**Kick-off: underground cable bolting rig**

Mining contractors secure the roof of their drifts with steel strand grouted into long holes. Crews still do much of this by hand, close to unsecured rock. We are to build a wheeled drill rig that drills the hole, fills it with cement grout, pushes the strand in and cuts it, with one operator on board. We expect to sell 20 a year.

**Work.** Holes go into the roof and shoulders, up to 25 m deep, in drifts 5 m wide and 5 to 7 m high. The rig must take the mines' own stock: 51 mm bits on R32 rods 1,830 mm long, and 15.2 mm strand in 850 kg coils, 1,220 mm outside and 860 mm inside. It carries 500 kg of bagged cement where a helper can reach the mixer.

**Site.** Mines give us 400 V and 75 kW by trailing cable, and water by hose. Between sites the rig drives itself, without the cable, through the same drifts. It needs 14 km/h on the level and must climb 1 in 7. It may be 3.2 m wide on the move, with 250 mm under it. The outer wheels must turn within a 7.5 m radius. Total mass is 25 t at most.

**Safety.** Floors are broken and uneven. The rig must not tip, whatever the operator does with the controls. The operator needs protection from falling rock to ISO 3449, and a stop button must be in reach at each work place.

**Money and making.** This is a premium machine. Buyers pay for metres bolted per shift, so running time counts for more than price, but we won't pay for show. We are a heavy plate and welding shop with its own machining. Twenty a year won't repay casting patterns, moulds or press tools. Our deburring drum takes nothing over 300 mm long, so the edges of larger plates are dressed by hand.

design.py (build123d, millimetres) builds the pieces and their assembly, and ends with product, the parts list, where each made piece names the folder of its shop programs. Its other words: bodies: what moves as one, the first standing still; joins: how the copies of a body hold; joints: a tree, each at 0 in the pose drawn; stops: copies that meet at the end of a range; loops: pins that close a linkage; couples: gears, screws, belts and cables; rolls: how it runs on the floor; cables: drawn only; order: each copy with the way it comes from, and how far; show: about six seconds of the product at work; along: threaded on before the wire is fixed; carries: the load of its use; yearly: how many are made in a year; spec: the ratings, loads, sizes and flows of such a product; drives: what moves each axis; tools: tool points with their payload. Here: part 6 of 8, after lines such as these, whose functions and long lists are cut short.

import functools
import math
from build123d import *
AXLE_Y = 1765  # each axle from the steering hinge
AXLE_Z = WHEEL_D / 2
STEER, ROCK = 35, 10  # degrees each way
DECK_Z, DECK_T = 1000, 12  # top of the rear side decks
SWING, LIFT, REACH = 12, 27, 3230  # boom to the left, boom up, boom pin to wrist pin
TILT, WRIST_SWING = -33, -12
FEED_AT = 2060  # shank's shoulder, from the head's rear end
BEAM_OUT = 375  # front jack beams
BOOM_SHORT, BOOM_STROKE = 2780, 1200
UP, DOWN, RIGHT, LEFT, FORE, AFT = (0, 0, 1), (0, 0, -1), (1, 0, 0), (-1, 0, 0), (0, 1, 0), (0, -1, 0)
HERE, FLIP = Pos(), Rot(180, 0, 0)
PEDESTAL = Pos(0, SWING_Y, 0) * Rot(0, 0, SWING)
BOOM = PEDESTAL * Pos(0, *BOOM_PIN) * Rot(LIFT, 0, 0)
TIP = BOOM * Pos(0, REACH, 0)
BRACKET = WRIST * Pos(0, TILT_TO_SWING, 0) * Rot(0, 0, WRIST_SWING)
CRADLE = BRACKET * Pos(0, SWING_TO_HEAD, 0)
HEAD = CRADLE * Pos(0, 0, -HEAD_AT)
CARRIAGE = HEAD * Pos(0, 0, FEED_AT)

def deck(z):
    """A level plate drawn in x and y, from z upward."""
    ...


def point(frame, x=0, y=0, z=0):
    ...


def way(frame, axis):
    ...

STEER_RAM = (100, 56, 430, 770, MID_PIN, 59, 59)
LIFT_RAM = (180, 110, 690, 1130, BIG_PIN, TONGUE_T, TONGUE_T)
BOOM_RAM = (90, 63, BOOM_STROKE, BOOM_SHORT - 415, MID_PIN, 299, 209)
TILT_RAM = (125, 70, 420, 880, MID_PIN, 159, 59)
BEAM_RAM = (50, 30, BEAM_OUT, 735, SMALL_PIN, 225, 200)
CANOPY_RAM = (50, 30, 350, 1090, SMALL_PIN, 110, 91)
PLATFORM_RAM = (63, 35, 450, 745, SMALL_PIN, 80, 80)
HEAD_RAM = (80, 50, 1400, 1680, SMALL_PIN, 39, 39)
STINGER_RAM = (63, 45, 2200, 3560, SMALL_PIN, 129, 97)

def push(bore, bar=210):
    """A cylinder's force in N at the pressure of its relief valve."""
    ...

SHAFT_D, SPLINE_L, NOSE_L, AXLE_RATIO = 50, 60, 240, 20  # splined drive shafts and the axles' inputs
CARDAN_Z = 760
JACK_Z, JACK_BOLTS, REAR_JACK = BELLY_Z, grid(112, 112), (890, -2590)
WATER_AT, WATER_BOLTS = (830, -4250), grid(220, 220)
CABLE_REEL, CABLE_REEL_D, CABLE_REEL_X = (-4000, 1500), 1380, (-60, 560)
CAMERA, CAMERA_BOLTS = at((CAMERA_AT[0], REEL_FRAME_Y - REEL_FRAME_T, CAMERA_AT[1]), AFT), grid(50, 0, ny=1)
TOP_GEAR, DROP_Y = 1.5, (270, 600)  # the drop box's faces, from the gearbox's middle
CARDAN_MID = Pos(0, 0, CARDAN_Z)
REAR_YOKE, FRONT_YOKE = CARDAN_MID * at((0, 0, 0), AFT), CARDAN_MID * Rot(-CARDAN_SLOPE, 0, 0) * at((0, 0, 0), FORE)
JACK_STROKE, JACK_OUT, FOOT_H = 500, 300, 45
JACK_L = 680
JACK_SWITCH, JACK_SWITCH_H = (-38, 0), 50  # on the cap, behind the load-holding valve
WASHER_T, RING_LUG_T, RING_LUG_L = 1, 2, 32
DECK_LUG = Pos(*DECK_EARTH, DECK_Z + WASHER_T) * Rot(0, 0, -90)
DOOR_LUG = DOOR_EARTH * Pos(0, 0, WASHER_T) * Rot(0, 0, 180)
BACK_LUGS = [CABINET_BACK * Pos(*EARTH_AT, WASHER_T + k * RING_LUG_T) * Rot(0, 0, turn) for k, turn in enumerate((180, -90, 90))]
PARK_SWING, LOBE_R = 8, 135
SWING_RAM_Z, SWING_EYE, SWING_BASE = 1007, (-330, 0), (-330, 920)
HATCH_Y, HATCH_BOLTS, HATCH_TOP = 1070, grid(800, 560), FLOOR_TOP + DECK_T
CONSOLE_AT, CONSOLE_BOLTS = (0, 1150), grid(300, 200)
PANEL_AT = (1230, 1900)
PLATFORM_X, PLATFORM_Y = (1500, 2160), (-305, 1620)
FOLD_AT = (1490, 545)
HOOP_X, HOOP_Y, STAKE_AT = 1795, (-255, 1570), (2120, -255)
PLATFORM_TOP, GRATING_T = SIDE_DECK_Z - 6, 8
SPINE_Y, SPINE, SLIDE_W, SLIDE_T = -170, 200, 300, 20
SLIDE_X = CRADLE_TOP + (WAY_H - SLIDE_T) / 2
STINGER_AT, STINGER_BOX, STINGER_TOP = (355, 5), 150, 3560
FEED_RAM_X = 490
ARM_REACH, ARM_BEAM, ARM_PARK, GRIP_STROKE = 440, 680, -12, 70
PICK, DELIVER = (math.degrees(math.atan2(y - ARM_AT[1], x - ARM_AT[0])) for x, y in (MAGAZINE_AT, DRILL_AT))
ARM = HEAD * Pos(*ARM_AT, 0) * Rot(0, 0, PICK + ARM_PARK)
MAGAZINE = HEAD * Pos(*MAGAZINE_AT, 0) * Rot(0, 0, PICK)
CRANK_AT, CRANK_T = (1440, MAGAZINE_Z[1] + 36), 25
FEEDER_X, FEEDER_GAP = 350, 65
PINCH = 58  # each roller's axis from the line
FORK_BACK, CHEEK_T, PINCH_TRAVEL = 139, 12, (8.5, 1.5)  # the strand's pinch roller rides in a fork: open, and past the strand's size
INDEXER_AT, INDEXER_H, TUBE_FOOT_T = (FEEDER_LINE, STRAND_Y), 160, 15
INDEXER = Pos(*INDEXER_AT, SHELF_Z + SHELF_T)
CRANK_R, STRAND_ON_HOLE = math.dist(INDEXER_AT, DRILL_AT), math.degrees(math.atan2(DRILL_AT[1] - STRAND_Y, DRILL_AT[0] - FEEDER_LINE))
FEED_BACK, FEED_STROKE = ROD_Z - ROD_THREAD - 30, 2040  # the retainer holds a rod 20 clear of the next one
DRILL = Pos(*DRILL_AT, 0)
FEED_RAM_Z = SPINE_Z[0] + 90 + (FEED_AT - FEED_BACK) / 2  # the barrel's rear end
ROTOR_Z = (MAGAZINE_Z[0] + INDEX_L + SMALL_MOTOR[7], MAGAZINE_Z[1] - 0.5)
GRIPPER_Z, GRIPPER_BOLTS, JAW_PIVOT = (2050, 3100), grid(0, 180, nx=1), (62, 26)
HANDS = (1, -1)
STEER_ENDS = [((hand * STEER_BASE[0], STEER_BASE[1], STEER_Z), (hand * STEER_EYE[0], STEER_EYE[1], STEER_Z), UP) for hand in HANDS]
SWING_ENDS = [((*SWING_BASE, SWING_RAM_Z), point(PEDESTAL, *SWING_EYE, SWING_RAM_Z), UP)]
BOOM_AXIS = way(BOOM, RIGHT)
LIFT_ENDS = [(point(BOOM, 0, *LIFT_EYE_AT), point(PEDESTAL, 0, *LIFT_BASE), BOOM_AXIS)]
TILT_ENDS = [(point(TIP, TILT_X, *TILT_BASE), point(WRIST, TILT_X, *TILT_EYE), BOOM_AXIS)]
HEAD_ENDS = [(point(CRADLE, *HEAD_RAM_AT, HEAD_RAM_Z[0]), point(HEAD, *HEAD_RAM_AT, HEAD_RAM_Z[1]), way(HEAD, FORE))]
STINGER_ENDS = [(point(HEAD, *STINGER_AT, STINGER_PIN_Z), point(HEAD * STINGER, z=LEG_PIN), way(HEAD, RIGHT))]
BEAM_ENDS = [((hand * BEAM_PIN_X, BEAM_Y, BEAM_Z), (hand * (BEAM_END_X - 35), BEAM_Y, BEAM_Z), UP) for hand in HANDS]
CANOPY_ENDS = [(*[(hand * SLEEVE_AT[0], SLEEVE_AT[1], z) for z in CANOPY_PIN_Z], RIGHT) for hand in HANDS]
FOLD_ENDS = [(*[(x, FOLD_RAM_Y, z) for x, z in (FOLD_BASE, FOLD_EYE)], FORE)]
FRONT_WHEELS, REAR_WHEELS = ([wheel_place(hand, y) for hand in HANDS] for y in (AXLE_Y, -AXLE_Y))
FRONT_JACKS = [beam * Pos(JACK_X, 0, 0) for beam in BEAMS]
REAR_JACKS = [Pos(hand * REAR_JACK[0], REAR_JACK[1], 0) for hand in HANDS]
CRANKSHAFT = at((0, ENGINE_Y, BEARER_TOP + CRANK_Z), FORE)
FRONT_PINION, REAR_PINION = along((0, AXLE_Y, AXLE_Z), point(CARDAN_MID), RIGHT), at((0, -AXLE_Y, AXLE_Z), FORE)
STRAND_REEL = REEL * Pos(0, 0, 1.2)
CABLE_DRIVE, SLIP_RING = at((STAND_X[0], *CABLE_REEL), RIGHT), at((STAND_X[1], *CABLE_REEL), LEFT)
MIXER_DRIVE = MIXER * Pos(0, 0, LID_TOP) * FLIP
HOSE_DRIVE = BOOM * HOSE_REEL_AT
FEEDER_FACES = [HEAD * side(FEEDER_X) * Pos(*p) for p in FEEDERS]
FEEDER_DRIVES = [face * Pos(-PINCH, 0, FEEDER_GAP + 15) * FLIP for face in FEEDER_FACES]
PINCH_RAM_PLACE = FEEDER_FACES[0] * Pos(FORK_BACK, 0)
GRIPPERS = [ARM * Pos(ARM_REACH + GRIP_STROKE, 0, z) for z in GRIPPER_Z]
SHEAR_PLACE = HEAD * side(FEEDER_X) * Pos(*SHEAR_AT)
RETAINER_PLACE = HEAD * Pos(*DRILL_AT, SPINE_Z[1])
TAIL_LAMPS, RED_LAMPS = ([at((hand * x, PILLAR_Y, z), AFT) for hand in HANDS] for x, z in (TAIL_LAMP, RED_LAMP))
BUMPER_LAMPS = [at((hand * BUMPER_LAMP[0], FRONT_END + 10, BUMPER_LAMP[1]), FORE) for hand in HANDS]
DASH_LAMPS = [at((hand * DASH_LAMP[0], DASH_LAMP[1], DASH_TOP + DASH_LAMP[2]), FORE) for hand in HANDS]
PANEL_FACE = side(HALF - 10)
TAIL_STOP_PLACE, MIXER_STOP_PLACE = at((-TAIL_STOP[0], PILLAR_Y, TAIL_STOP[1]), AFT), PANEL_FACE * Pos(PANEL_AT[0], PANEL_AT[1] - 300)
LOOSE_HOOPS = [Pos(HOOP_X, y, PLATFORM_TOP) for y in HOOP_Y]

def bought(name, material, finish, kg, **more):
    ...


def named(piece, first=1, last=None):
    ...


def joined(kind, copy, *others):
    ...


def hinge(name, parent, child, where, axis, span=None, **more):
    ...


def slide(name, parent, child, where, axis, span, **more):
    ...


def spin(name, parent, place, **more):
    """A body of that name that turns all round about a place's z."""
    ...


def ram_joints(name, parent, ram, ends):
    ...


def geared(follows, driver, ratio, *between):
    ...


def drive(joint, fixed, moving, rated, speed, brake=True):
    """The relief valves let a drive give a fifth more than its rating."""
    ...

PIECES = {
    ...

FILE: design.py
    "Circlip 50": bought("shaft circlip DIN 471 50 x 2, groove 47 x 2.15", "spring steel", "blackened spring steel", 0.0098, flexible=True),
    "Circlip 80": bought("shaft circlip DIN 471 80 x 2.5, groove 76.5 x 2.65", "spring steel", "blackened spring steel", 0.0282, flexible=True),
    "Bolt M8x16": {"bought": "ISO4017 M8x16"},
    "Bolt M8x20": {"bought": "ISO4017 M8x20"},
    "Bolt M8x30": {"bought": "ISO4017 M8x30"},
    "Bolt M8x35": {"bought": "ISO4017 M8x35"},
    "Bolt M10x16": {"bought": "ISO4017 M10x16"},
    "Bolt M10x20": {"bought": "ISO4017 M10x20"},
    "Bolt M10x25": {"bought": "ISO4017 M10x25"},
    "Bolt M10x30": {"bought": "ISO4017 M10x30"},
    "Bolt M10x35": {"bought": "ISO4017 M10x35"},
    "Bolt M10x80": {"bought": "ISO4017 M10x80"},
    "Bolt M12x25": {"bought": "ISO4017 M12x25"},
    "Bolt M12x30": {"bought": "ISO4017 M12x30"},
    "Bolt M12x35": {"bought": "ISO4017 M12x35"},
    "Bolt M12x40": {"bought": "ISO4017 M12x40"},
    "Bolt M12x60": {"bought": "ISO4017 M12x60"},
    "Bolt M12x110": {"bought": "ISO4017 M12x110"},
    "Bolt M16x35": {"bought": "ISO4017 M16x35"},
    "Bolt M16x40": {"bought": "ISO4017 M16x40"},
    "Bolt M16x45": {"bought": "ISO4017 M16x45"},
    "Bolt M16x100": {"bought": "ISO4017 M16x100"},
    "Bolt M20x50": {"bought": "ISO4017 M20x50"},
    "Bolt M20x60": {"bought": "ISO4017 M20x60"},
    "Bolt M20x70": {"bought": "ISO4017 M20x70"},
    "Bolt M20x100": {"bought": "ISO4017 M20x100"},
    "Bolt M24x55": {"bought": "ISO4017 M24x55"},
    "Nut M8": {"bought": "ISO4032 M8"},
    "Nut M12": {"bought": "ISO4032 M12"},
    "Nut M20": {"bought": "ISO4032 M20"},
    "Nut M24": {"bought": "ISO4032 M24"},
}

BODIES = {
    "front": ["Front rail-1"],
    "front cardan": ["Axle pinion-1", "Front cardan-1"],
    "front right wheel": ["Axle hub-1", "Rim-1", "Tyre-1", *named("Nut M20", 5, 14)],
    "front left wheel": ["Axle hub-2", "Rim-2", "Tyre-2", *named("Nut M20", 15, 24)],
    "cardan cross": ["Cardan cross-1"],
    "rear cardan": ["Rear cardan-1", "Gearbox front output-1"],
    "right steering barrel": ["Steering barrel-1"],
    "left steering barrel": ["Steering barrel-2"],
    "swing barrel": ["Steering barrel-3"],
    "right steering rod": ["Steering rod-1"],
    "left steering rod": ["Steering rod-2"],
    "swing rod": ["Steering rod-3"],
    "right beam": ["Beam end-1", "Jack beam-1", "Jack housing-1", "Jack seat-1", "Jack cap-1", "Jack barrel-1", *named("Bolt M16x45", 1, 4),
        "Beam rod-1", "Pin 25x225-1", "Circlip 25-1"],
    "left beam": ["Beam end-2", "Jack beam-2", "Jack housing-2", "Jack seat-2", "Jack cap-2", "Jack barrel-2", *named("Bolt M16x45", 5, 8),
        "Beam rod-2", "Pin 25x225-2", "Circlip 25-2"],
    "front right jack": ["Jack rod-1", "Jack foot-1", "Bolt M20x50-1"],
    "front left jack": ["Jack rod-2", "Jack foot-2", "Bolt M20x50-2"],
    "rear": [*named("Rear rail", 1, 2), "Hinge cross-1", *named("Cradle cross", 1, 2), "Engine cross-1", "Belly plate-1",
        *named("Engine bearer", 1, 2), *named("Hinge tongue", 1, 2), *named("Steering arm", 1, 4), "Hinge top-1", "Tail plate-1", "Motor stand-1",
        *named("Jack shelf", 1, 2), *named("Outrigger", 1, 4), *named("Tray hanger", 1, 4), "Battery tray-1", "Right deck-1", "Left deck-1",
        "Slip ring stand-1", *named("Lifting eye", 1, 2), "Right mudguard-1", "Left mudguard-1", *named("Oil tank shell", 1, 2),
        *named("Fuel tank shell", 1, 2), *named("Tank end", 1, 3), *named("Side frame", 1, 2), *named("Strand inlet", 1, 2), "Right pillar-1",
        "Left pillar-1", *named("Pillar cap", 1, 2), "Corner pole-1", *named("Tail handle", 1, 2), *named("Fairlead plate", 1, 2),
        *named("Reel arm", 1, 2), *named("Reel post", 1, 2), *named("Reel stay", 1, 2), "Reel frame-1", "Spindle-1", *named("Roller stub", 1, 7),
        *named("Camera hood", 1, 2), "Right pole-1", "Left pole-1", *named("Long bush", 1, 2), *named("Trunnion", 1, 2), *named("Bolt M12x40", 1, 8),
        "Gearbox-1", *named("Bolt M16x45", 9, 34), "Diesel engine-1", "Radiator-1", *named("Jack barrel", 3, 4), "Power pack-1",
        *named("Bolt M20x60", 1, 4), *named("Nut M20", 1, 4), "Dust collector-1", *named("Bolt M12x25", 1, 15), "Compressor-1",
        *named("Bolt M12x35", 1, 4), *named("Nut M12", 1, 4), "Battery box-1", *named("Bolt M12x30", 1, 16), "Valve bank-1", "Filter block-1",
        *named("Filler cap", 1, 3), "Fuel grommet-1", "Big motor case-1", "Slip ring case-1", "Water pump-1",
        "Cabinet base-1", "Cabinet back-1", "Cabinet shell-1", "Cabinet front-1", *named("Cable grommet", 1, 10), "Starter-1", "Charger-1",
        "Controller-1", *named("Bolt M8x16", 1, 66), *named("Standoff", 1, 4), "Stop relay board-1", *named("Screw M4x8", 1, 4),
        *named("Earth lock washer", 1, 3), *named("Earth lug", 1, 5), *named("Earth stud", 1, 3), "Door gasket-1", "Cabinet door-1",
        *named("Nut M8", 1, 11), "Spindle cap-1", "Bolt M20x50-5", *named("Guard roller", 1, 7), *named("Roller washer", 1, 7), "Camera-1",
        *named("Bolt M8x30", 1, 2), *named("Pole cap", 1, 3), *named("Fairlead roller", 1, 2), *named("Pin 25x204", 1, 2),
        *named("Circlip 25", 5, 6), *named("Lamp housing", 1, 2), *named("Lamp lens", 1, 2), *named("Red lamp", 1, 2), "Stop box-1", "Stop button-1",
        *named("Bolt M8x20", 1, 10), "Rear hood-1", "Front hood-1", *named("Tail door", 1, 2), *named("Middle door", 1, 2),
        *named("Arch door", 1, 2), *named("Tail skirt", 1, 2), *named("Jack skirt", 1, 2), *named("Pin 50x110", 4, 5), *named("Circlip 50", 4, 5),
        *named("Pin stop", 12, 13), *named("Grease nipple", 12, 13), "Ported tank end-1", "Suction valve-1", "Return diffuser-1",
        *named("Bolt M8x20", 19, 26), *named("Tank plug", 1, 3)],
    "rear axle": ["Cradle seat-1", *named("Cradle end", 1, 2), *named("Short bush", 1, 2), "Rear axle-1", *named("Bolt M24x55", 5, 8),
        *named("Grease nipple", 19, 20)],
    "axle shaft": ["Axle pinion-2", "Axle shaft-1", "Gearbox rear output-1"],
    "rear right wheel": ["Axle hub-3", "Rim-3", "Tyre-3", *named("Nut M20", 25, 34)],
    "rear left wheel": ["Axle hub-4", "Rim-4", "Tyre-4", *named("Nut M20", 35, 44)],
    "crankshaft": ["Gearbox input-1", "Crankshaft-1"],
    "rear right jack": ["Jack rod-3", "Jack foot-3", "Bolt M20x50-3"],
    "rear left jack": ["Jack rod-4", "Jack foot-4", "Bolt M20x50-4"],
    "cable reel": [*named("Cable flange", 1, 2), "Cable core-1", "Trailing cable-1", "Big motor shaft-1", "Slip ring shaft-1"],
    "strand reel": ["Reel hub-1", "Reel back-1", *named("Reel rim", 1, 2), "Hub disc-1", *named("Coil arm", 1, 6), *named("Long bush", 3, 4),
        "Strand coil-1", "Clamp disc-1", *named("Reel spoke", 1, 6), "Reel ring-1", *named("Bolt M12x35", 5, 22)],
    "paddle": ["Big motor shaft-2", "Paddle-1", "Paddle hub-1", "Paddle foot-1", "Shaft washer-1", "Bolt M16x40-5"],
    "platform": [*named("Platform end", 1, 2), *named("Platform beam", 1, 3), "Platform grating-1", "Fold boss-1", *named("Socket", 1, 5),
        "Platform step-1", "Pin 25x122-1", "Circlip 25-10"],
    "platform barrel": ["Platform barrel-1"],
    "platform rod": ["Platform rod-1"],
    "rear hoop": ["Hoop-2", "Hoop bar-2"],
    "front hoop": ["Hoop-3", "Hoop bar-3"],
    "stake": ["Stake-1", "Stake cap-1"],
    "pedestal": [*named("Pedestal tongue", 1, 2), "Pedestal back-1", *named("Pedestal lug", 1, 2), *named("Pedestal cheek", 1, 2),
        *named("Swing lever", 1, 2), *named("Long bush", 5, 6), "Pin 50x110-6", "Circlip 50-6", "Pin 80x462-1", "Circlip 80-5", "Circlip 80-7",
        "Pin 80x152-6",
        "Pin stop-5", "Pin stop-7", "Pin stop-14", "Grease nipple-5", "Grease nipple-7", "Grease nipple-14", "Grease nipple-17"],
    "boom": ["Outer boom-1", *named("Boom cheek", 1, 2), "Lift saddle-1", *named("Boom band", 1, 2), *named("Lift lug", 1, 2), "Hose reel stand-1",
        *named("Short bush", 3, 4), *named("Front pad", 1, 4), *named("Bolt M10x25", 1, 8), "Telescope barrel-1", "Pin 50x380-1", "Circlip 50-7",
        "Pin 80x152-5", "Circlip 80-6", "Big motor case-3", *named("Bolt M16x40", 6, 9),
        "Pin stop-6", "Grease nipple-6", "Hose hanger-1", "Bundle clamp-1", *named("Bolt M12x110", 5, 6), "Twin clamp-1", *named("Bolt M10x80", 5, 7)],
    "inner boom": ["Inner boom-1", *named("Tip cheek", 1, 2), "Tilt block-1", *named("Tilt bracket", 1, 2), "Tilt cross-1", *named("Rear pad", 1, 4),
        *named("Screw M10x25", 1, 8), "Telescope rod-1", "Pin 50x305-1", *named("Circlip 50", 8, 9), "Pin 80x305-1", "Circlip 80-8", "Pin 50x200-1",
        "Pin stop-8", "Pin stop-15", "Grease nipple-8", "Grease nipple-15", "Grease nipple-18", "Hose hanger-2", "Bundle clamp-2",
        *named("Bolt M12x110", 7, 8), "Twin clamp-2", *named("Bolt M10x80", 8, 10)],
    "lift barrel": ["Lift barrel-1"],
    "lift rod": ["Lift rod-1"],
    "hose reel": ["Big motor shaft-3", *named("Hose flange", 1, 2), "Hose reel hub-1", "Hose core-1", "Swivel seat-1", "Grout hose-1",
        "Shaft washer-2", "Bolt M16x40-10", "Grout swivel-1", *named("Bolt M8x20", 11, 14)],
    "wrist": ["Wrist plate-1", *named("Wrist tongue", 1, 2), *named("Wrist ear", 1, 2), *named("Long bush", 7, 8), "Swing actuator case-1",
        *named("Bolt M20x100", 1, 8), "Pin 50x110-7", "Circlip 50-10",
        "Pin stop-16", "Grease nipple-16"],
    "bracket": ["Swing actuator shaft-1", "Bracket face-1", *named("Bracket arm", 1, 2), "Roll actuator shaft-1", *named("Bolt M20x70", 1, 16),
        *named("Bolt M20x50", 6, 29)],
    "tilt barrel": ["Tilt barrel-1"],
    "tilt rod": ["Tilt rod-1"],
    "cradle": ["Roll actuator case-1", "Cradle plate-1", *named("Cradle cover", 1, 2), "Cradle cover end-1", *named("Cradle lug", 1, 2),
        *named("Bolt M20x60", 5, 20), "Head barrel-1", *named("Slide way", 3, 4), *named("Way sleeve", 9, 16), *named("Way keeper", 3, 4),
        *named("Bolt M16x100", 9, 16), "Pin 25x80-2", "Circlip 25-16"],
    "head": ["Head spine-1", "Head slide-1", "Stinger housing-1", "Spine end-1", "Nose plate-1", *named("Nose lug", 1, 2), "Nose tube-1",
        "Collector flange-1", "Magazine foot-1", "Magazine top-1", "Arm boss-1", *named("Magazine housing", 1, 2), *named("Rod ring", 1, 2),
        "Arm motor seat-1", "Valve plate-1", "Rear feed stop-1", "Front feed stop-1", *named("Hose guard", 1, 2), "Feeder plate-1",
        *named("Feeder guide", 1, 4), "Strand feeder cover-1", "Hose feeder cover-1", "Indexer shelf-1", "Index drive case-1",
        *named("Bolt M10x35", 1, 4), "Rotor pin-1", *named("Gate ring", 1, 2), *named("Bolt M8x35", 1, 6), "Arm actuator case-1",
        *named("Bolt M10x25", 17, 28), "Pin 25x61-1", *named("Circlip 25", 11, 12), *named("Circlip 25", 14, 15), "Feed beam-1",
        *named("Bolt M12x30", 25, 46), "Anchor base-1", *named("Beam anchor", 1, 2), *named("Bolt M16x35", 1, 3), "Feed cylinder rod-1", "Nut M24-1",
        "Retainer body-1", *named("Bolt M12x60", 1, 4), "Collector-1", "Collector ring-1", *named("Bolt M10x30", 1, 6), "Pinch cylinder-1",
        *named("Bolt M10x80", 1, 4), "Pin 25x100-1", *named("Small motor case", 1, 2), "Shear body-1", "Indexer case-1", "Valve bank-4",
        *named("Valve cover", 1, 2), *named("Valve cover end", 1, 2), *named("Cover tab", 1, 2), *named("Bolt M8x20", 15, 18), "Stinger barrel-1",
        "Pin 25x150-1", "Head rod-1", "Pin 25x80-1"],
    "magazine": ["Rotor tube-1", *named("Star wheel", 1, 2), "Rotor foot-1", "Rotor top-1", *named("Star grip", 1, 2), *named("Bolt M10x25", 9, 16),
        "Index drive shaft-1", *named("Drill rod", 1, 19)],
    "rod arm": ["Arm beam-1", *named("Arm sleeve", 1, 4), "Lower crank-1", "Upper crank-1", *named("Gripper body", 1, 2),
        *named("Bolt M12x110", 1, 4), "Arm actuator shaft-1"],
    "lower reach": ["Gripper slide-1"],
    "upper reach": ["Gripper slide-2"],
    "lower left jaw": ["Gripper jaw-1"],
    "lower right jaw": ["Gripper jaw-2"],
    "upper left jaw": ["Gripper jaw-3"],
    "upper right jaw": ["Gripper jaw-4"],
    "feed barrel": ["Feed cylinder barrel-1"],
    "retainer jaw": ["Retainer jaw-1"],
    "carriage": [*named("Slide way", 1, 2), *named("Way sleeve", 1, 8), *named("Way keeper", 1, 2), "Carriage plate-1",
        *named("Carriage anchor", 1, 2), *named("Bolt M16x100", 1, 8), "Rock drill-1", *named("Bolt M16x40", 11, 14)],
    "drill string": ["Shank-1", "Starter rod-1", "Drill bit-1"],
    "piston": ["Drill piston-1"],
    "pinch": [*named("Pinch cheek", 1, 2), "Pinch yoke-1", "Pinch rod-1", "Bolt M10x30-7", "Pinch pin-1"],
    "strand pinch roller": ["Strand pinch roller-1"],
    "strand roller": ["Strand drive roller-1", "Small motor shaft-1"],
    "hose pinch roller": ["Hose pinch roller-1"],
    "hose roller": ["Hose drive roller-1", "Small motor shaft-2"],
    "shear blade": ["Shear blade-1"],
    "indexer": ["Indexer shaft-1", "Tube foot-1", "Strand tube-1", "Nozzle plate-1", "Hose nozzle-1", *named("Bolt M10x30", 8, 11)],
    "stinger": ["Stinger leg-1", "Stinger foot-1", "Stinger tube-1", "Stinger rod-1", "Pin 25x110-1", "Circlip 25-13"],
    "canopy": [*named("Roof cross", 1, 3), *named("Roof beam", 1, 2), *named("Canopy post", 1, 2), "Roof-1", *named("Roof end", 1, 2),
        *named("Canopy rod", 1, 2), *named("Pin 25x109", 1, 2), *named("Circlip 25", 17, 18), "Front guard-1", *named("Bolt M10x16", 1, 3),
        *named("Lamp housing", 7, 10), *named("Lamp lens", 7, 10), *named("Bolt M8x16", 85, 92)],
}

# Welds are MAG fillets
JOINS = [
    *joined("weld", "Front rail-1", "Front cross-1", "Axle seat-1", "Boom support-1", "Cylinder lug-1", "Cylinder lug-3", "Front belly-1",
        "Beam housing-1", "Nose cross-1", "Nose deck-1", "Bumper-1", "Side deck-1", *named("Deck gusset", 1, 2), "Floor-1", "Guide box side-1"),
    *joined("weld", "Front rail-2", "Front cross-1", "Axle seat-1", "Boom support-1", "Cylinder lug-2", *named("Cylinder lug", 4, 6),
        "Front belly-1", "Beam housing-1", "Nose cross-1", "Nose deck-1", "Bumper-1", "Entry step-1", "Floor-1"),
    *joined("weld", "Front cross-1", *named("Hinge fork", 1, 4), "Floor-1"),
    ["Axle seat-1", "Boom support-1", "weld"],
    *joined("weld", "Boom support-1", *named("Swing fork", 1, 4)),
    ["Hinge fork-4", "Floor-1", "weld"],
    *joined("weld", "Beam housing-1", *named("Guide box side", 1, 2)),
    ["Nose cross-1", "Nose deck-1", "weld"],
    *joined("weld", "Side deck-1", "Side beam-1", *named("Deck gusset", 1, 2), "Fold post-1", "Fold lug-1", "Rear side guard-1",
        "Front side guard-1", "Hoop-1", "Hand rail-1", *named("Mixer leg", 1, 2)),
    ["Deck gusset-2", "Front side guard-1", "weld"],
    *joined("weld", "Floor-1", "Hand rail-1", *named("Canopy sleeve", 1, 2), *named("Dash hood", 1, 4), *named("Dash front", 1, 2), "Panel stand-1"),
    *joined("weld", "Fold post-1", "Rear side guard-1", "Front side guard-1"),
    ["Hoop-1", "Hoop bar-1", "weld"],
    *joined("weld", "Dash hood-1", "Dash hood-2", "Dash front-1", "Lamp stalk-1"),
    ["Dash hood-2", "Dash front-1", "weld"],
    *joined("weld", "Dash hood-3", "Dash hood-4", "Dash front-2"),
    *joined("weld", "Dash hood-4", "Dash front-2", "Lamp stalk-2"),
    ["Guide box side-1", "Strand guide box-1", "weld"],
    ["Strand guide box-1", "Guide box side-2", "weld"],
    ["Mixer leg-1", "Mixer bottom-1", "weld"],
    ["Mixer leg-2", "Mixer bottom-1", "weld"],
    *joined("weld", "Mixer bottom-1", "Bearing cover-1", "Mixer drum-1"),
    ["Mixer drum-1", "Mixer shoulder-1", "weld"],
    ["Mixer shoulder-1", "Mixer neck-1", "weld"],
    ["Mixer neck-1", "Mixer flange-1", "weld"],
    *joined("weld", "Beam end-1", "Jack beam-1", "Jack housing-1"),
    *joined("weld", "Beam end-2", "Jack beam-2", "Jack housing-2"),
    *joined("weld", "Jack housing-1", "Jack seat-1", "Jack cap-1"),
    *joined("weld", "Jack housing-2", "Jack seat-2", "Jack cap-2"),
    *joined("weld", "Rear rail-1", "Hinge cross-1", *named("Cradle cross", 1, 2), "Engine cross-1", "Belly plate-1", "Engine bearer-1",
        "Hinge top-1", "Tail plate-1", "Jack shelf-1", "Outrigger-1", "Outrigger-3", "Tray hanger-1", "Tray hanger-3", "Battery tray-1",
        "Right deck-1", "Right mudguard-1"),
    *joined("weld", "Rear rail-2", "Hinge cross-1", *named("Cradle cross", 1, 2), "Engine cross-1", "Belly plate-1", "Engine bearer-2",
        "Hinge top-1", "Tail plate-1", "Jack shelf-2", "Outrigger-2", "Outrigger-4", "Tray hanger-2", "Tray hanger-4", "Left deck-1",
        "Left mudguard-1"),
    *joined("weld", "Hinge cross-1", *named("Hinge tongue", 1, 2), *named("Steering arm", 1, 4), "Hinge top-1"),
    *joined("weld", "Cradle cross-1", *named("Engine bearer", 1, 2)),
    *joined("weld", "Cradle cross-2", *named("Engine bearer", 1, 2)),
    *joined("weld", "Engine cross-1", *named("Engine bearer", 1, 2), "Motor stand-1"),
    *joined("weld", "Tail plate-1", "Motor stand-1", "Right pillar-1", "Left pillar-1", *named("Fairlead plate", 1, 2)),
    *joined("weld", "Jack shelf-1", "Outrigger-1", "Outrigger-3", "Side frame-1"),
    *joined("weld", "Jack shelf-2", "Outrigger-2", "Outrigger-4", "Side frame-2"),
    *joined("weld", "Outrigger-1", "Right deck-1", "Side frame-1"),
    *joined("weld", "Outrigger-2", "Left deck-1", "Side frame-2"),
    *joined("weld", "Outrigger-3", "Right deck-1", "Side frame-1"),
    *joined("weld", "Outrigger-4", "Left deck-1", "Side frame-2"),
    *joined("weld", "Tray hanger-1", "Battery tray-1", "Right deck-1", "Side frame-1"),
    *joined("weld", "Tray hanger-2", "Left deck-1", "Side frame-2"),
    *joined("weld", "Tray hanger-3", "Battery tray-1", "Right deck-1", "Side frame-1"),
    *joined("weld", "Tray hanger-4", "Left deck-1", "Side frame-2"),
    ["Battery tray-1", "Side frame-1", "weld"],
    *joined("weld", "Right deck-1", "Slip ring stand-1", "Lifting eye-1", "Side frame-1"),
    *joined("weld", "Left deck-1", "Lifting eye-2", "Side frame-2"),
    *joined("weld", "Right mudguard-1", *named("Fuel tank shell", 1, 2), *named("Tank end", 2, 3), "Side frame-1"),
    *joined("weld", "Left mudguard-1", *named("Oil tank shell", 1, 2), "Ported tank end-1", "Tank end-1", "Side frame-2"),
    *joined("weld", "Oil tank shell-1", "Oil tank shell-2", "Ported tank end-1", "Tank end-1"),
    *joined("weld", "Oil tank shell-2", "Ported tank end-1", "Tank end-1"),
    *joined("weld", "Fuel tank shell-1", "Fuel tank shell-2", *named("Tank end", 2, 3)),
    *joined("weld", "Fuel tank shell-2", *named("Tank end", 2, 3)),
    *joined("weld", "Side frame-1", "Strand inlet-1", "Right pillar-1"),
    *joined("weld", "Side frame-2", "Strand inlet-2", "Left pillar-1"),
    *joined("weld", "Right pillar-1", "Pillar cap-1", "Tail handle-1", "Reel arm-1", "Reel stay-1"),
    *joined("weld", "Left pillar-1", "Pillar cap-2", "Tail handle-2", "Reel arm-2", "Reel stay-2"),
    ["Pillar cap-1", "Corner pole-1", "weld"],
    ["Reel arm-1", "Reel post-1", "weld"],
    ["Reel arm-2", "Reel post-2", "weld"],
    *joined("weld", "Reel post-1", "Reel stay-1", "Reel frame-1", "Roller stub-3"),
    *joined("weld", "Reel post-2", "Reel stay-2", "Reel frame-1"),
    *joined("weld", "Reel frame-1", "Spindle-1", *named("Roller stub", 1, 7), *named("Camera hood", 1, 2), "Right pole-1", "Left pole-1"),
    ["Camera hood-1", "Camera hood-2", "weld"],
    *joined("weld", "Cradle seat-1", *named("Cradle end", 1, 2)),
    ["Cable flange-1", "Cable core-1", "weld"],
    ["Cable core-1", "Cable flange-2", "weld"],
    *joined("weld", "Cabinet base-1", "Cabinet back-1", "Cabinet shell-1", "Cabinet front-1"),
    ["Cabinet back-1", "Cabinet shell-1", "weld"],
    ["Cabinet shell-1", "Cabinet front-1", "weld"],
    *joined("weld", "Reel hub-1", "Reel back-1", "Hub disc-1"),
    *joined("weld", "Reel back-1", "Reel rim-1", *named("Coil arm", 1, 6)),
    *joined("weld", "Hub disc-1", *named("Coil arm", 1, 6)),
    *joined("weld", "Clamp disc-1", *named("Reel spoke", 1, 6)),
    ["Reel spoke-1", "Reel ring-1", "weld"],
    ["Reel spoke-2", "Reel ring-1", "weld"],
    ["Reel spoke-3", "Reel ring-1", "weld"],
    ["Reel spoke-4", "Reel ring-1", "weld"],
    ["Reel spoke-5", "Reel ring-1", "weld"],
    ["Reel spoke-6", "Reel ring-1", "weld"],
    ["Reel ring-1", "Reel rim-2", "weld"],
    ["Lid flange-1", "Lid band-1", "weld"],
    ["Lid band-1", "Lid top-1", "weld"],
    *joined("weld", "Paddle-1", "Paddle hub-1", "Paddle foot-1"),
    *joined("weld", "Platform end-1", *named("Platform beam", 1, 3), "Platform grating-1"),
    *joined("weld", "Platform beam-1", "Platform grating-1", "Platform end-2"),
    *joined("weld", "Platform beam-2", "Platform grating-1", "Platform end-2"),
    *joined("weld", "Platform beam-3", "Platform grating-1", "Platform end-2", "Platform step-1"),
    *joined("weld", "Platform grating-1", "Platform end-2", *named("Socket", 1, 5)),
    ["Platform end-2", "Fold boss-1", "weld"],
    ["Hoop-2", "Hoop bar-2", "weld"],
    ["Hoop-3", "Hoop bar-3", "weld"],
    ["Stake-1", "Stake cap-1", "weld"],
    *joined("weld", "Pedestal tongue-1", "Pedestal back-1", *named("Pedestal cheek", 1, 2)),
    *joined("weld", "Pedestal back-1", "Pedestal tongue-2", *named("Pedestal lug", 1, 2), *named("Pedestal cheek", 1, 2)),
    *joined("weld", "Pedestal tongue-2", *named("Pedestal cheek", 1, 2)),
    *joined("weld", "Pedestal cheek-2", *named("Swing lever", 1, 2)),
    *joined("weld", "Outer boom-1", *named("Boom cheek", 1, 2), "Lift saddle-1", *named("Boom band", 1, 2), "Hose reel stand-1"),
    *joined("weld", "Lift saddle-1", *named("Lift lug", 1, 2)),
    *joined("weld", "Inner boom-1", *named("Tip cheek", 1, 2)),
    ["Tip cheek-2", "Tilt block-1", "weld"],
    ["Tilt block-1", "Tilt bracket-1", "weld"],
    ["Tilt bracket-1", "Tilt cross-1", "weld"],
    ["Tilt cross-1", "Tilt bracket-2", "weld"],
    *joined("weld", "Hose flange-1", "Hose reel hub-1", "Hose core-1"),
    ["Hose core-1", "Hose flange-2", "weld"],
    ["Hose flange-2", "Swivel seat-1", "weld"],
    *joined("weld", "Wrist plate-1", *named("Wrist tongue", 1, 2), *named("Wrist ear", 1, 2)),
    *joined("weld", "Bracket face-1", *named("Bracket arm", 1, 2)),
    *joined("weld", "Cradle plate-1", *named("Cradle cover", 1, 2), *named("Cradle lug", 1, 2)),
    *joined("weld", "Cradle cover-1", "Cradle cover-2", "Cradle cover end-1"),
    ["Cradle cover-2", "Cradle cover end-1", "weld"],
    *joined("weld", "Head spine-1", "Head slide-1", "Stinger housing-1", "Spine end-1", "Nose plate-1", "Feeder plate-1", "Indexer shelf-1"),
    *joined("weld", "Stinger housing-1", "Spine end-1", "Magazine foot-1", "Magazine top-1", "Arm motor seat-1", "Valve plate-1", "Hose guard-1"),
    ["Spine end-1", "Rear feed stop-1", "weld"],
    *joined("weld", "Nose plate-1", *named("Nose lug", 1, 2), "Nose tube-1", "Front feed stop-1"),
    ["Nose tube-1", "Collector flange-1", "weld"],
    *joined("weld", "Magazine foot-1", "Magazine housing-1", "Rod ring-1"),
    *joined("weld", "Magazine top-1", "Arm boss-1", "Magazine housing-2", "Rod ring-2"),
    ["Magazine housing-1", "Rod ring-1", "weld"],
    ["Magazine housing-2", "Rod ring-2", "weld"],
    ["Hose guard-1", "Hose guard-2", "weld"],
    *joined("weld", "Feeder plate-1", *named("Feeder guide", 1, 4), "Indexer shelf-1"),
    ["Feeder guide-1", "Strand feeder cover-1", "weld"],
    ["Feeder guide-2", "Strand feeder cover-1", "weld"],
    ["Feeder guide-3", "Hose feeder cover-1", "weld"],
    ["Feeder guide-4", "Hose feeder cover-1", "weld"],
    *joined("weld", "Rotor tube-1", *named("Star wheel", 1, 2), "Rotor foot-1", "Rotor top-1"),
    *joined("weld", "Arm beam-1", *named("Arm sleeve", 1, 4), "Lower crank-1", "Upper crank-1"),
    *joined("weld", "Anchor base-1", *named("Beam anchor", 1, 2)),
    *joined("weld", "Carriage plate-1", *named("Carriage anchor", 1, 2)),
    ["Pinch cheek-1", "Pinch yoke-1", "weld"],
    ["Pinch cheek-2", "Pinch yoke-1", "weld"],
    ["Tube foot-1", "Strand tube-1", "weld"],
    ["Strand tube-1", "Nozzle plate-1", "weld"],
    ["Nozzle plate-1", "Hose nozzle-1", "weld"],
    *joined("weld", "Valve cover-1", "Valve cover-2", *named("Valve cover end", 1, 2)),
    *joined("weld", "Valve cover-2", *named("Valve cover end", 1, 2)),
    ["Valve cover end-1", "Cover tab-2", "weld"],
    ["Valve cover end-2", "Cover tab-1", "weld"],
    *joined("weld", "Stinger leg-1", "Stinger foot-1", "Stinger tube-1"),
    *joined("weld", "Roof cross-1", *named("Roof beam", 1, 2), "Roof-1"),
    *joined("weld", "Roof cross-2", *named("Roof beam", 1, 2), "Roof-1"),
    *joined("weld", "Roof cross-3", *named("Roof beam", 1, 2), "Roof-1"),
    *joined("weld", "Roof beam-1", "Canopy post-1", "Roof-1", *named("Roof end", 1, 2)),
    *joined("weld", "Roof beam-2", "Canopy post-2", "Roof-1", *named("Roof end", 1, 2)),
    *joined("weld", "Roof-1", *named("Roof end", 1, 2)),
    ["Hinge fork-1", "Pin stop-1", "weld"],
    ["Hinge fork-4", "Pin stop-2", "weld"],
    ["Swing fork-2", "Pin stop-3", "weld"],
    ["Swing fork-4", "Pin stop-4", "weld"],
    ["Pedestal cheek-1", "Pin stop-5", "weld"],
    ["Lift lug-1", "Pin stop-6", "weld"],
    ["Pedestal lug-1", "Pin stop-7", "weld"],
    ["Tip cheek-1", "Pin stop-8", "weld"],
    ["Cylinder lug-3", "Pin stop-9", "weld"],
    ["Cylinder lug-4", "Pin stop-10", "weld"],
    ["Cylinder lug-6", "Pin stop-11", "weld"],
    ["Steering arm-3", "Pin stop-12", "weld"],
    ["Steering arm-4", "Pin stop-13", "weld"],
    ["Swing lever-2", "Pin stop-14", "weld"],
    ["Tilt bracket-2", "Pin stop-15", "weld"],
    ["Wrist ear-2", "Pin stop-16", "weld"],
    ["Lift saddle-1", "Hose hanger-1", "weld"],
    ["Inner boom-1", "Hose hanger-2", "weld"],
    ["Hinge tongue-1", "Long bush-1", "press"],
    ["Hinge tongue-2", "Long bush-2", "press"],
    ["Corner pole-1", "Pole cap-3", "press"],
    ["Right pole-1", "Pole cap-1", "press"],
    ["Left pole-1", "Pole cap-2", "press"],
    ["Cradle end-1", "Short bush-1", "press"],
    ["Cradle end-2", "Short bush-2", "press"],
    *joined("press", "Reel hub-1", *named("Long bush", 3, 4)),
    ["Grout pump-1", "Inlet gasket-1", "glue"],
    ["Pin 25x41-1", "Circlip 25-7", "snap"],
    ["Pin 25x101-1", "Circlip 25-9", "snap"],
    ["Pin 25x122-1", "Circlip 25-10", "snap"],
    ["Pedestal tongue-1", "Long bush-5", "press"],
    ["Pedestal tongue-2", "Long bush-6", "press"],
    ["Boom cheek-1", "Short bush-3", "press"],
    ["Boom cheek-2", "Short bush-4", "press"],
    ["Hose core-1", "Grout hose-1", "linked"],
    ["Wrist tongue-1", "Long bush-7", "press"],
    ["Wrist tongue-2", "Long bush-8", "press"],
    ["Magazine top-1", "Rotor pin-1", "press"],
    *joined("snap", "Star grip-1", *named("Drill rod", 1, 19)),
    *joined("snap", "Star grip-2", *named("Drill rod", 1, 19)),
    ["Pin 25x61-1", "Circlip 25-11", "snap"],
    ["Pinch cheek-1", "Pinch pin-1", "press"],
    ["Pinch cheek-2", "Pinch pin-1", "press"],
]

# name, the body that carries its base, its sizes, its ends, the body that its rod is pinned to
SWINGING_RAMS = [
    ("right steering", "front", STEER_RAM, STEER_ENDS[0], "rear"),
    ("left steering", "front", STEER_RAM, STEER_ENDS[1], "rear"),
    ("swing", "front", STEER_RAM, SWING_ENDS[0], "pedestal"),
    ("lift", "boom", LIFT_RAM, LIFT_ENDS[0], "pedestal"),
    ("tilt", "inner boom", TILT_RAM, TILT_ENDS[0], "wrist"),
    ("platform", "front", PLATFORM_RAM, FOLD_ENDS[0], "platform"),
]
CORNERS = ["front right", "front left", "rear right", "rear left"]
JAWS = ["lower left jaw", "lower right jaw", "upper left jaw", "upper right jaw"]
JAW_PLACES = [gripper * place * Pos(*JAW_PIVOT) * FLIP for gripper in GRIPPERS for place in (HERE, FLIP)]
JAW_SWING = 8
REACHES = ["lower reach", "upper reach"]

RAILS = dict(zip(("rear hoop", "front hoop", "stake"), (*[point(hoop) for hoop in LOOSE_HOOPS], (*STAKE_AT, PLATFORM_TOP))))
DRILL_LINE, HOLE_WAY = point(CARRIAGE * DRILL), way(HEAD, UP)
STINGER_OUT = math.dist(*STINGER_ENDS[0][:2]) - STINGER_RAM[3]
STINGER_UP = {"stinger": -STINGER_OUT}
HEAD_IN = math.dist(*HEAD_ENDS[0][:2]) - HEAD_RAM[3]
ARM_DELIVERS = DELIVER - PICK - ARM_PARK
FEED_RANGE = [FEED_BACK - FEED_AT, FEED_BACK + FEED_STROKE - FEED_AT]
DRILL_BACK = {"feed": FEED_RANGE[0]}
BOOM_PARKED = STINGER_UP | {"swing": PARK_SWING - SWING, "telescope": BOOM_SHORT - REACH}
JACKS_SET = STINGER_UP | {f"{corner} jack": 0 for corner in CORNERS}

JOINTS = [
    hinge("steer", "front", "rear", (0, 0, CARDAN_Z), UP, [-STEER, STEER]),
    hinge("axle rocking", "rear", "rear axle", (0, -AXLE_Y, AXLE_Z), FORE, [-ROCK, ROCK], holds_by="load"),
    spin("crankshaft", "rear", CRANKSHAFT, after={"steer": 0}),
    spin("rear cardan", "rear", REAR_YOKE),
    hinge("cardan cross", "rear cardan", "cardan cross", point(CARDAN_MID), UP, [-STEER - 1, STEER + 1]),
    spin("front cardan", "front", FRONT_PINION),
    spin("axle shaft", "rear", REAR_PINION),
    *[hinge(f"{corner} wheel", parent, f"{corner} wheel", point(place), LEFT) for corner, parent, place in zip(CORNERS, ("front", "front", "rear axle", "rear axle"), FRONT_WHEELS + REAR_WHEELS)],
    *[slide(name, "front", name, end[1], (hand, 0, 0), [-BEAM_OUT, 0]) for name, hand, end in zip(("right beam", "left beam"), HANDS, BEAM_ENDS)],
    *[slide(f"{corner} jack", parent, f"{corner} jack", point(place, z=JACK_Z), DOWN, [-JACK_OUT, JACK_STROKE - JACK_OUT], after=BOOM_PARKED) for corner, parent, place in zip(CORNERS, ("right beam", "left beam", "rear", "rear"), FRONT_JACKS + REAR_JACKS)],
    slide("canopy", "front", "canopy", CANOPY_ENDS[0][1], UP, [-CANOPY_RAM[2], 0]),
    hinge("platform", "front", "platform", (FOLD_AT[0], PLATFORM_Y[1], FOLD_AT[1]), AFT, [0, 90]),
    *[slide(name, "platform", name, foot, UP, [0, 150], loose=True) for name, foot in RAILS.items()],
    spin("paddle", "front", MIXER_DRIVE),
    spin("cable reel", "rear", CABLE_DRIVE),
    spin("strand reel", "rear", STRAND_REEL),
    hinge("swing", "front", "pedestal", point(PEDESTAL, z=SWING_RAM_Z), UP, [-38 - SWING, 38 - SWING], after=JACKS_SET),
    hinge("lift", "pedestal", "boom", point(BOOM), BOOM_AXIS, [-15 - LIFT, 58 - LIFT], after=STINGER_UP),
    slide("telescope", "boom", "inner boom", point(TIP), way(BOOM, FORE), [BOOM_SHORT - REACH, BOOM_SHORT + BOOM_STROKE - REACH], after=JACKS_SET),
    spin("hose reel", "boom", HOSE_DRIVE),
    hinge("tilt", "inner boom", "wrist", point(TIP), BOOM_AXIS, [-65 - TILT, 25 - TILT], after=STINGER_UP),
    hinge("wrist swing", "wrist", "bracket", point(BRACKET), way(BRACKET, UP), [-90 - WRIST_SWING, 20 - WRIST_SWING], after=STINGER_UP),
    hinge("roll-over", "bracket", "cradle", point(CRADLE), way(CRADLE, FORE), [-179, 179], after=JACKS_SET),
    slide("head extension", "cradle", "head", point(CRADLE, SLIDE_X, SPINE_Y), HOLE_WAY, [-HEAD_IN, HEAD_RAM[2] - HEAD_IN], after=STINGER_UP),
    slide("stinger", "head", "stinger", point(HEAD, *STINGER_AT), way(HEAD, DOWN), [-STINGER_OUT, STINGER_RAM[2] - STINGER_OUT]),
    slide("feed", "head", "carriage", DRILL_LINE, HOLE_WAY, FEED_RANGE),
    slide("feed barrel", "head", "feed barrel", point(HEAD, FEED_RAM_X, SPINE_Y, FEED_RAM_Z), HOLE_WAY, [end / 2 for end in FEED_RANGE]),
    hinge("rotation", "carriage", "drill string", DRILL_LINE, HOLE_WAY),
    slide("percussion", "carriage", "piston", point(CARRIAGE * DRILL, z=-500), HOLE_WAY, [-40, 0]),
    slide("retainer", "head", "retainer jaw", point(RETAINER_PLACE, 0, -60, -48), way(HEAD, FORE), [0, 11], after={"feed": 300}),  # it closes on a rod, not on the bit
    spin("magazine", "head", MAGAZINE * deck(ROTOR_Z[0])),
    hinge("rod arm", "head", "rod arm", point(ARM, z=CRANK_AT[0]), HOLE_WAY, [ARM_DELIVERS, -ARM_PARK], after=DRILL_BACK),
    *[slide(name, "rod arm", name, point(place, 70), way(ARM, LEFT), [0, GRIP_STROKE], after={"rod arm": -ARM_PARK}) for name, place in zip(REACHES, GRIPPERS)],
    *[hinge(name, REACHES[k // 2], name, point(place), way(place, UP), [0, JAW_SWING]) for k, (name, place) in enumerate(zip(JAWS, JAW_PLACES))],
    hinge("indexer", "head", "indexer", point(HEAD * INDEXER, z=INDEXER_H / 2), HOLE_WAY, [0, STRAND_ON_HOLE], after=DRILL_BACK),
    slide("pinch", "head", "pinch", point(PINCH_RAM_PLACE, z=FEEDER_GAP / 2), way(HEAD, AFT), [-PINCH_TRAVEL[0], PINCH_TRAVEL[1]]),
    *[spin(f"{name} roller", "head", place) for name, place in zip(("strand", "hose"), FEEDER_DRIVES)],
    *[spin(f"{name} pinch roller", parent, face * Pos(PINCH, 0, FEEDER_GAP / 2)) for name, parent, face in zip(("strand", "hose"), ("pinch", "head"), FEEDER_FACES)],
    slide("shear", "head", "shear blade", point(SHEAR_PLACE, z=100), way(SHEAR_PLACE, DOWN), [0, 30]),
    *[joint for name, parent, ram, ends, _ in SWINGING_RAMS for joint in ram_joints(name, parent, ram, ends)],
]

COUPLES = [
    geared("rear cardan", "crankshaft", 1 / TOP_GEAR, "Gearbox front output-1", "Gearbox input-1"),
    geared("axle shaft", "rear cardan", 1, "Gearbox rear output-1", "Gearbox front output-1"),
    *[geared(f"{corner} wheel", ("front cardan", "axle shaft")[k // 2], 1 / AXLE_RATIO, f"Axle hub-{k + 1}", f"Axle pinion-{k // 2 + 1}") for k, corner in enumerate(CORNERS)],
    {"follows": "feed barrel", "drive": "feed", "ratio": 0.5, "cable": True},
]

DRIVES = [
    drive("crankshaft", "Diesel engine-1", "Crankshaft-1", 560, 13200),  # 16 km/h in third gear, 56 kNm at the wheels in first; the brakes are in the axles
    drive("steer", "Steering barrel-1", "Steering rod-1", 55000, 15),  # both cylinders together, named by the right one
    *[drive(f"{corner} jack", f"Jack barrel-{k}", f"Jack rod-{k}", push(90), 60) for k, corner in enumerate(CORNERS, 1)],
    *[drive(name, f"Beam barrel-{k}", f"Beam rod-{k}", push(BEAM_RAM[0]), 100) for k, name in enumerate(("right beam", "left beam"), 1)],
    drive("canopy", "Canopy barrel-1", "Canopy rod-1", 2 * push(CANOPY_RAM[0]), 50),  # both cylinders together, named by the right one
    drive("platform", "Platform barrel-1", "Platform rod-1", 2400, 15),  # relieved at 70 bar
    drive("cable reel", "Big motor case-1", "Big motor shaft-1", 1000, 120, False),
    drive("paddle", "Big motor case-2", "Big motor shaft-2", 1000, 600, False),
    drive("hose reel", "Big motor case-3", "Big motor shaft-3", 1000, 120, False),
    drive("swing", "Steering barrel-3", "Steering rod-3", 27000, 10),  # pulling, at its shortest lever
    drive("lift", "Lift barrel-1", "Lift rod-1", 200000, 6),  # it gives 310 kNm level against a load of 198, and 196 fully raised against 130; one figure for all
    drive("telescope", "Telescope barrel-1", "Telescope rod-1", push(BOOM_RAM[0]), 150),
    drive("tilt", "Tilt barrel-1", "Tilt rod-1", 50000, 10),  # pushing, at its shortest lever; where the load reaches 48 kNm it gives 70
    drive("wrist swing", "Swing actuator case-1", "Swing actuator shaft-1", 42000, 12),  # the head asks 38 kNm at most
    drive("roll-over", "Roll actuator case-1", "Roll actuator shaft-1", 40000, 15),  # the head asks 36 kNm at most
    drive("head extension", "Head barrel-1", "Head rod-1", push(HEAD_RAM[0], 90), 150),
    drive("stinger", "Stinger barrel-1", "Stinger rod-1", push(STINGER_RAM[0], 65), 300),
    drive("feed", "Feed cylinder rod-1", "Feed cylinder barrel-1", 25000, 500),
    drive("rotation", "Rock drill-1", "Shank-1", 525, 1500, False),  # 630 Nm at most, 250 rpm
    drive("percussion", "Rock drill-1", "Drill piston-1", 6700, 10000, False),  # 270 J a blow at 59 Hz
    drive("retainer", "Retainer body-1", "Retainer jaw-1", 40000, 50),
    drive("magazine", "Index drive case-1", "Index drive shaft-1", 400, 45),
    drive("rod arm", "Arm actuator case-1", "Arm actuator shaft-1", 700, 45),
    *[drive(name, f"Gripper body-{k}", f"Gripper slide-{k}", 3000, 150) for k, name in enumerate(REACHES, 1)],
    *[drive(name, f"Gripper slide-{k // 2 + 1}", f"Gripper jaw-{k + 1}", 310, 120) for k, name in enumerate(JAWS)],
    *[drive(f"{name} roller", f"Small motor case-{k}", f"Small motor shaft-{k}", 350, 1200, False) for k, name in enumerate(("strand", "hose"), 1)],
    drive("pinch", "Pinch cylinder-1", "Pinch rod-1", push(25, 140), 20, False),  # the rollers push the strand with 2 kN; 25 m of it weigh 270 N
    drive("indexer", "Indexer case-1", "Indexer shaft-1", 600, 30),
    drive("shear", "Shear body-1", "Shear blade-1", 125000, 40),
]

BLACK_HOSE, WHITE_HOSE, YELLOW_HOSE, DUCT = "black rubber", "#eeeae0 plastic", "#e6c814 rubber", "#cdc3aa plastic"
ROPE, STRAND, EARTH = "steel", "blackened steel", "#82b928 plastic"


def run(d, finish, *stretches):
    """A cable or hose; stretches: (body, point, point, ...)."""
    return {"d": d, "finish": finish, "through": [[body, where] for body, *points in stretches for where in points]}


def in_clamp(place, size, y=0):
    return [point(place, hand * size[0] / 2, y, size[2] / 2) for hand in (-1, 1)]


TELESCOPE_LOOP = [(1765, -515), (1810, -665), (1780, -850), (1890, -1085)], [(2345, -1120), (2505, -880), (2635, -600), (2730, -425)]


def telescope_loop(clamps, size, y=0, aside=0):
    """From the boom's hanger to the tip's, with slack for the whole stroke."""
    first, last = (in_clamp(place, size, y) for place in clamps)
    x0, x1 = (point(BOOM.inverse(), *ends[0])[0] for ends in (first, last))
    down, up = ([point(BOOM, x + aside, *p) for p in half] for x, half in zip((x0, x1), TELESCOPE_LOOP))
    return ("boom", *first, *down), ("inner boom", *up, *last)


def switch_lead(jack):
    return [point(jack, *JACK_SWITCH, JACK_Z + JACK_L + JACK_SWITCH_H + rise) for rise in (0, 45)]


# Electrics. The diesel drives the wheels and the strand pulls its reel; every other drive is hydraulic, set by the controller through a proportional valve.
# Functions that never run together share a valve section through diverter valves, which aren't drawn
# 400 V 3~, 125 A (75 kW): mine supply, trailing cable 3 x 50 mm2 + earth, slip rings, 160 A main breaker with earth-leakage relay, then
#   power pack motor 55 kW 98 A: star-delta contactors, 2 x 4 x 25 mm2;  compressor 7.5 kW 15 A and water pump 4 kW 8 A: a breaker and 4 x 2.5 mm2 each.
#   Each motor has its earth core, and the reel the fourth slip ring; cabinet, door and frame have an earth stud each, with ring lugs and 25 mm2.
# 24 V, 40 A from the charger or 80 A from the alternator: two 145 Ah batteries, main switch, 150 A fuse, then
#   diesel starter and alternator: 2 x 50 mm2;  controller, 20 A: four valve banks, 1.2 A a coil, by a multicore to each bank;
#   ten work lamps 2.1 A each, two red lamps and the camera: 2 x 1.5 mm2 from the cabinet and the console;
#   console and mixer panel: supply and CAN in the front harness. The basic rig has no joint encoders.
# Stop circuit, 24 V: the NC contacts of the stop buttons at the tail, the mixer and the console lie in series with the two relays
#   of the stop relay board. Their contacts feed the main contactor's coil, the diesel's fuel valve and the brake release valve:
#   any button drops all three, and the axles' spring brakes close. Load-holding valves keep every cylinder where it is.
# Stability interlock, 24 V: the rear axle rocks freely, so the boom leaves its parked place only on the jacks. Seven inputs of the controller, by the
#   valve banks' multicores: a pressure switch on each jack, and three for the parked boom (swing 8 degrees to the left, telescope in, head upright).
#   Swing, telescope and roll-over get current once all four jacks have taken load, and until one is raised; otherwise they can only creep home.
#   The jacks rise, and the brakes release, only while all three park inputs are on. A broken lead reads as off.
CABLES = [
    # ---- Supply ----
    # Trailing cable
    run(40, BLACK_HOSE, ("rear", (20, -4150, 1050), (20, -4330, 900), (10, -4490, 830), (0, -4750, 790), (0, -4950, 745), (0, -5140, 600),
        (0, -5310, 405), (0, -5600, 110), (0, -6000, 20), (0, -6500, 20))),
    # Water supply
    run(34, YELLOW_HOSE, ("rear", (290, -6500, 17), (290, -6050, 17), (290, -5650, 130), (290, -5300, 470), (290, -5130, 650), (290, -4890, 795),
        (290, -4690, 830), (290, -4480, 830), (340, -4400, 840), (465, -4380, 850), (600, -4420, 860), (670, -4460, 950), (650, -4440, 1060),
        (640, -4300, 1070), (WATER_AT[0] - 120, WATER_AT[1], DECK_Z + 70))),
    # Slip rings to main breaker
    run(34, BLACK_HOSE, ("rear", (850, *CABLE_REEL), (920, -3990, 1470), (900, -3950, 1360), (825, -3890, 1295), (815, -3835, 1290),
        (815, -3785, 1290), (825, -3735, 1315), (800, -3700, 1365))),
    # Starter to power pack motor
    run(34, BLACK_HOSE, ("rear", (826, -3500, 1400), (885, -3470, 1390), (890, -3330, 1300), (850, -3000, 1200), (815, -2920, 1190),
        (815, -2850, 1190), (805, -2790, 1190), (495, -2970, 1065), (400, -3165, 1075), (350, -3295, 1080), (295, -3315, 1080), (-45, -3330, 1100),
        (-255, -3330, 1250), (-475, -3340, 1340), (-630, -3440, 1465), (-735, -3510, 1520), (-735, -3590, 1510))),
    # Starter to compressor and water pump
    run(16, BLACK_HOSE, ("rear", (826, -3500, 1450), (880, -3450, 1460), (830, -2920, 1490), (815, -2850, 1490), (815, -2800, 1490),
        (680, -2300, 1495), (460, -2075, 1535), (445, -1730, 1540), (495, -1545, 1575), (680, -1415, 1650), (680, -1415, 1590))),
    # Starter to water pump
    run(16, BLACK_HOSE, ("rear", (796, -3650, 1600), (830, -3720, 1595), (815, -3810, 1590), (815, -3860, 1600), (830, -4150, 1605),
        (830, -4250, 1590), (*WATER_AT, 1535))),
    # Charger to batteries
    run(16, BLACK_HOSE, ("rear", (815, -3715, 1190), (815, -3810, 1190), (815, -3860, 1180), (750, -3855, 1305), (670, -3835, 1420),
        (635, -3765, 1425), (620, -3660, 1335), (625, -3485, 1165), (610, -3390, 990), (675, -3390, 955), (675, -3390, 914))),
    # Batteries to diesel starter
    run(22, BLACK_HOSE, ("rear", (875, -3390, 914), (875, -3385, 950), (760, -3355, 940), (605, -3360, 975), (565, -3345, 1020), (510, -3290, 1045),
        (335, -3075, 1020), (290, -2755, 1020), (275, -2655, 1015), (255, -2600, 1015), (300, -2540, 1015))),
    # Earth, from the main breaker to the cabinet
    run(10, EARTH, ("rear", (828, -3520, 1365), (880, -3440, 1300), (860, -3200, 1130), (740, -3040, 1120),
        point(BACK_LUGS[0], RING_LUG_L + 25, 0, 12), point(BACK_LUGS[0], RING_LUG_L, 0, 5.5))),
    # Earth, from the cabinet to its door
    run(8, EARTH, ("rear", point(BACK_LUGS[1], RING_LUG_L, 0, 5.5), point(BACK_LUGS[1], RING_LUG_L + 25, 0, 12), (760, -2950, 1060),
        (860, -3030, 1070), (925, -3030, 1110), point(DOOR_LUG, RING_LUG_L + 25, 0, 12), point(DOOR_LUG, RING_LUG_L, 0, 5.5))),
    # Earth, from the cabinet to the frame
    run(10, EARTH, ("rear", point(BACK_LUGS[2], RING_LUG_L, 0, 5.5), point(BACK_LUGS[2], RING_LUG_L + 25, 0, 12), (750, -2935, 1230),
        (810, -2910, 1285), (815, -2850, 1290), (815, -2800, 1285), (765, -2780, 1130), point(DECK_LUG, RING_LUG_L + 30, 0, 20),
        point(DECK_LUG, RING_LUG_L, 0, 5.5))),
    # ---- 24 V and the stop circuit ----
    # Stop relay board to contactor coil
    run(8, BLACK_HOSE, ("rear", (692, -3195, 1260), (710, -3200, 1262), (730, -3300, 1290), (750, -3400, 1380), (750, -3455, 1400))),
    # Stop relay board to controller
    run(8, BLACK_HOSE, ("rear", (692, -3085, 1260), (712, -3082, 1264), (760, -3040, 1340), (800, -3060, 1480), (754, -3065, 1515))),
    # Charger to controller
    run(10, BLACK_HOSE, ("rear", (800, -3485, 1200), (820, -3400, 1240), (810, -3250, 1470), (754, -3215, 1515))),
    # Tail harness: red lamps
    run(10, BLACK_HOSE, ("rear", (754, -3215, 1515), (870, -3300, 1500), (890, -3650, 1490), (830, -3765, 1490), (815, -3810, 1490),
        (815, -3850, 1490), (880, -3940, 1540), (915, -4115, 1580), (945, -4235, 1655), (900, -4405, 1745), (840, -4465, 1800), point(RED_LAMPS[0]))),
    # Red lamps, right to left
    run(8, BLACK_HOSE, ("rear", point(RED_LAMPS[0]), (838, -4465, 1795), (665, -4515, 1905), (600, -4720, 2050), (480, -4785, 2010),
        (280, -4795, 2000), (-500, -4720, 1950), (-680, -4490, 1875), (-840, -4465, 1800), point(RED_LAMPS[1]))),
    # Right tail lamp
    run(8, BLACK_HOSE, ("rear", point(RED_LAMPS[0]), (843, -4470, 1790), (870, -4450, 1700), (870, -4450, 1140), (840, -4470, 1045),
        point(TAIL_LAMPS[0]))),
    # Tail stop button
    run(8, BLACK_HOSE, ("rear", point(RED_LAMPS[1]), (-843, -4470, 1790), (-870, -4450, 1700), (-870, -4450, 1530), (-840, -4470, 1435),
        point(TAIL_STOP_PLACE))),
    # Left tail lamp
    run(8, BLACK_HOSE, ("rear", point(TAIL_STOP_PLACE), (-843, -4470, 1420), (-870, -4450, 1330), (-870, -4450, 1140), (-840, -4470, 1045),
        point(TAIL_LAMPS[1]))),
    # Camera
    run(8, BLACK_HOSE, ("rear", (600, -4720, 2050), (535, -4780, 2155), (395, -4795, 2305), (300, -4815, 2455), point(CAMERA))),
    # Controller to rear valve bank
    run(16, BLACK_HOSE, ("rear", (754, -3065, 1515), (810, -3000, 1570), (815, -2920, 1590), (815, -2850, 1590), (815, -2800, 1590),
        (790, -2610, 1535), (700, -2440, 1390), (495, -2195, 1365), (435, -1480, 1365), (435, -1235, 1365), (370, -1070, 1390), (337, -990, 1440),
        (337, -930, 1440))),
    # Front harness, across the hinge to the console
    run(22, BLACK_HOSE, ("rear", (754, -3140, 1515), (820, -3080, 1450), (815, -2920, 1390), (815, -2850, 1390), (815, -2795, 1390),
        (685, -2770, 1190), (570, -2615, 1060), (430, -2445, 1040), (390, -2130, 1025), (385, -1325, 1015), (250, -1000, 955), (0, -800, 955),
        (0, -650, 955), (0, -300, 900)), ("front", (0, 300, 900), (0, 720, 930), (0, 1050, 1000), (0, 1145, 1120), (*CONSOLE_AT, HATCH_TOP))),
    # Console to right valve bank
    run(16, BLACK_HOSE, ("front", (*CONSOLE_AT, HATCH_TOP), (10, 1155, 1120), (65, 1210, 1120), (310, 1415, 1160), (515, 1420, 1235),
        (675, 1595, 1240), (735, 1720, 1281), (735, 1820, 1281))),
    # Console to left valve bank
    run(16, BLACK_HOSE, ("front", (*CONSOLE_AT, HATCH_TOP), (-10, 1155, 1120), (-60, 1215, 1120), (-260, 1410, 1150), (-500, 1415, 1235),
        (-675, 1600, 1240), (-735, 1720, 1281), (-735, 1820, 1281))),
    # Mixer panel
    run(12, BLACK_HOSE, ("front", (905, 1842, 1281), (940, 1800, 1300), (940, 1685, 1415), (935, 1315, 1790), (940, *PANEL_AT),
        point(PANEL_FACE, *PANEL_AT))),
    # Mixer stop button
    run(8, BLACK_HOSE, ("front", point(PANEL_FACE, *PANEL_AT), (950, 1232, 1890), (935, 1250, 1750), (950, 1230, 1610), point(MIXER_STOP_PLACE))),
    # Right dash lamp
    run(8, BLACK_HOSE, ("front", (905, 1842, 1281), (945, 1820, 1330), (935, 1805, 1430), (930, 1775, 1650), (930, 1695, 1855), (890, 1700, 2195),
        (880, 1715, 2270), point(DASH_LAMPS[0]))),
    # Left dash lamp
    run(8, BLACK_HOSE, ("front", (-905, 1842, 1281), (-945, 1820, 1330), (-930, 1805, 1430), (-925, 1770, 1665), (-925, 1700, 1835),
        (-885, 1700, 2195), (-880, 1715, 2270), point(DASH_LAMPS[1]))),
    # Right bumper lamp
    run(8, BLACK_HOSE, ("front", (905, 2118, 1281), (940, 2150, 1281), (860, 2240, 1275), (785, 2450, 1185), (735, 2790, 920), (570, 3030, 675),
        (530, 3160, 560), point(BUMPER_LAMPS[0]))),
    # Left bumper lamp
    run(8, BLACK_HOSE, ("front", (-905, 2118, 1281), (-940, 2150, 1281), (-870, 2220, 1275), (-705, 2380, 1210), (-590, 2460, 1100),
        (-535, 2730, 835), (-535, 2965, 735), (-530, 3160, 560), point(BUMPER_LAMPS[1]))),
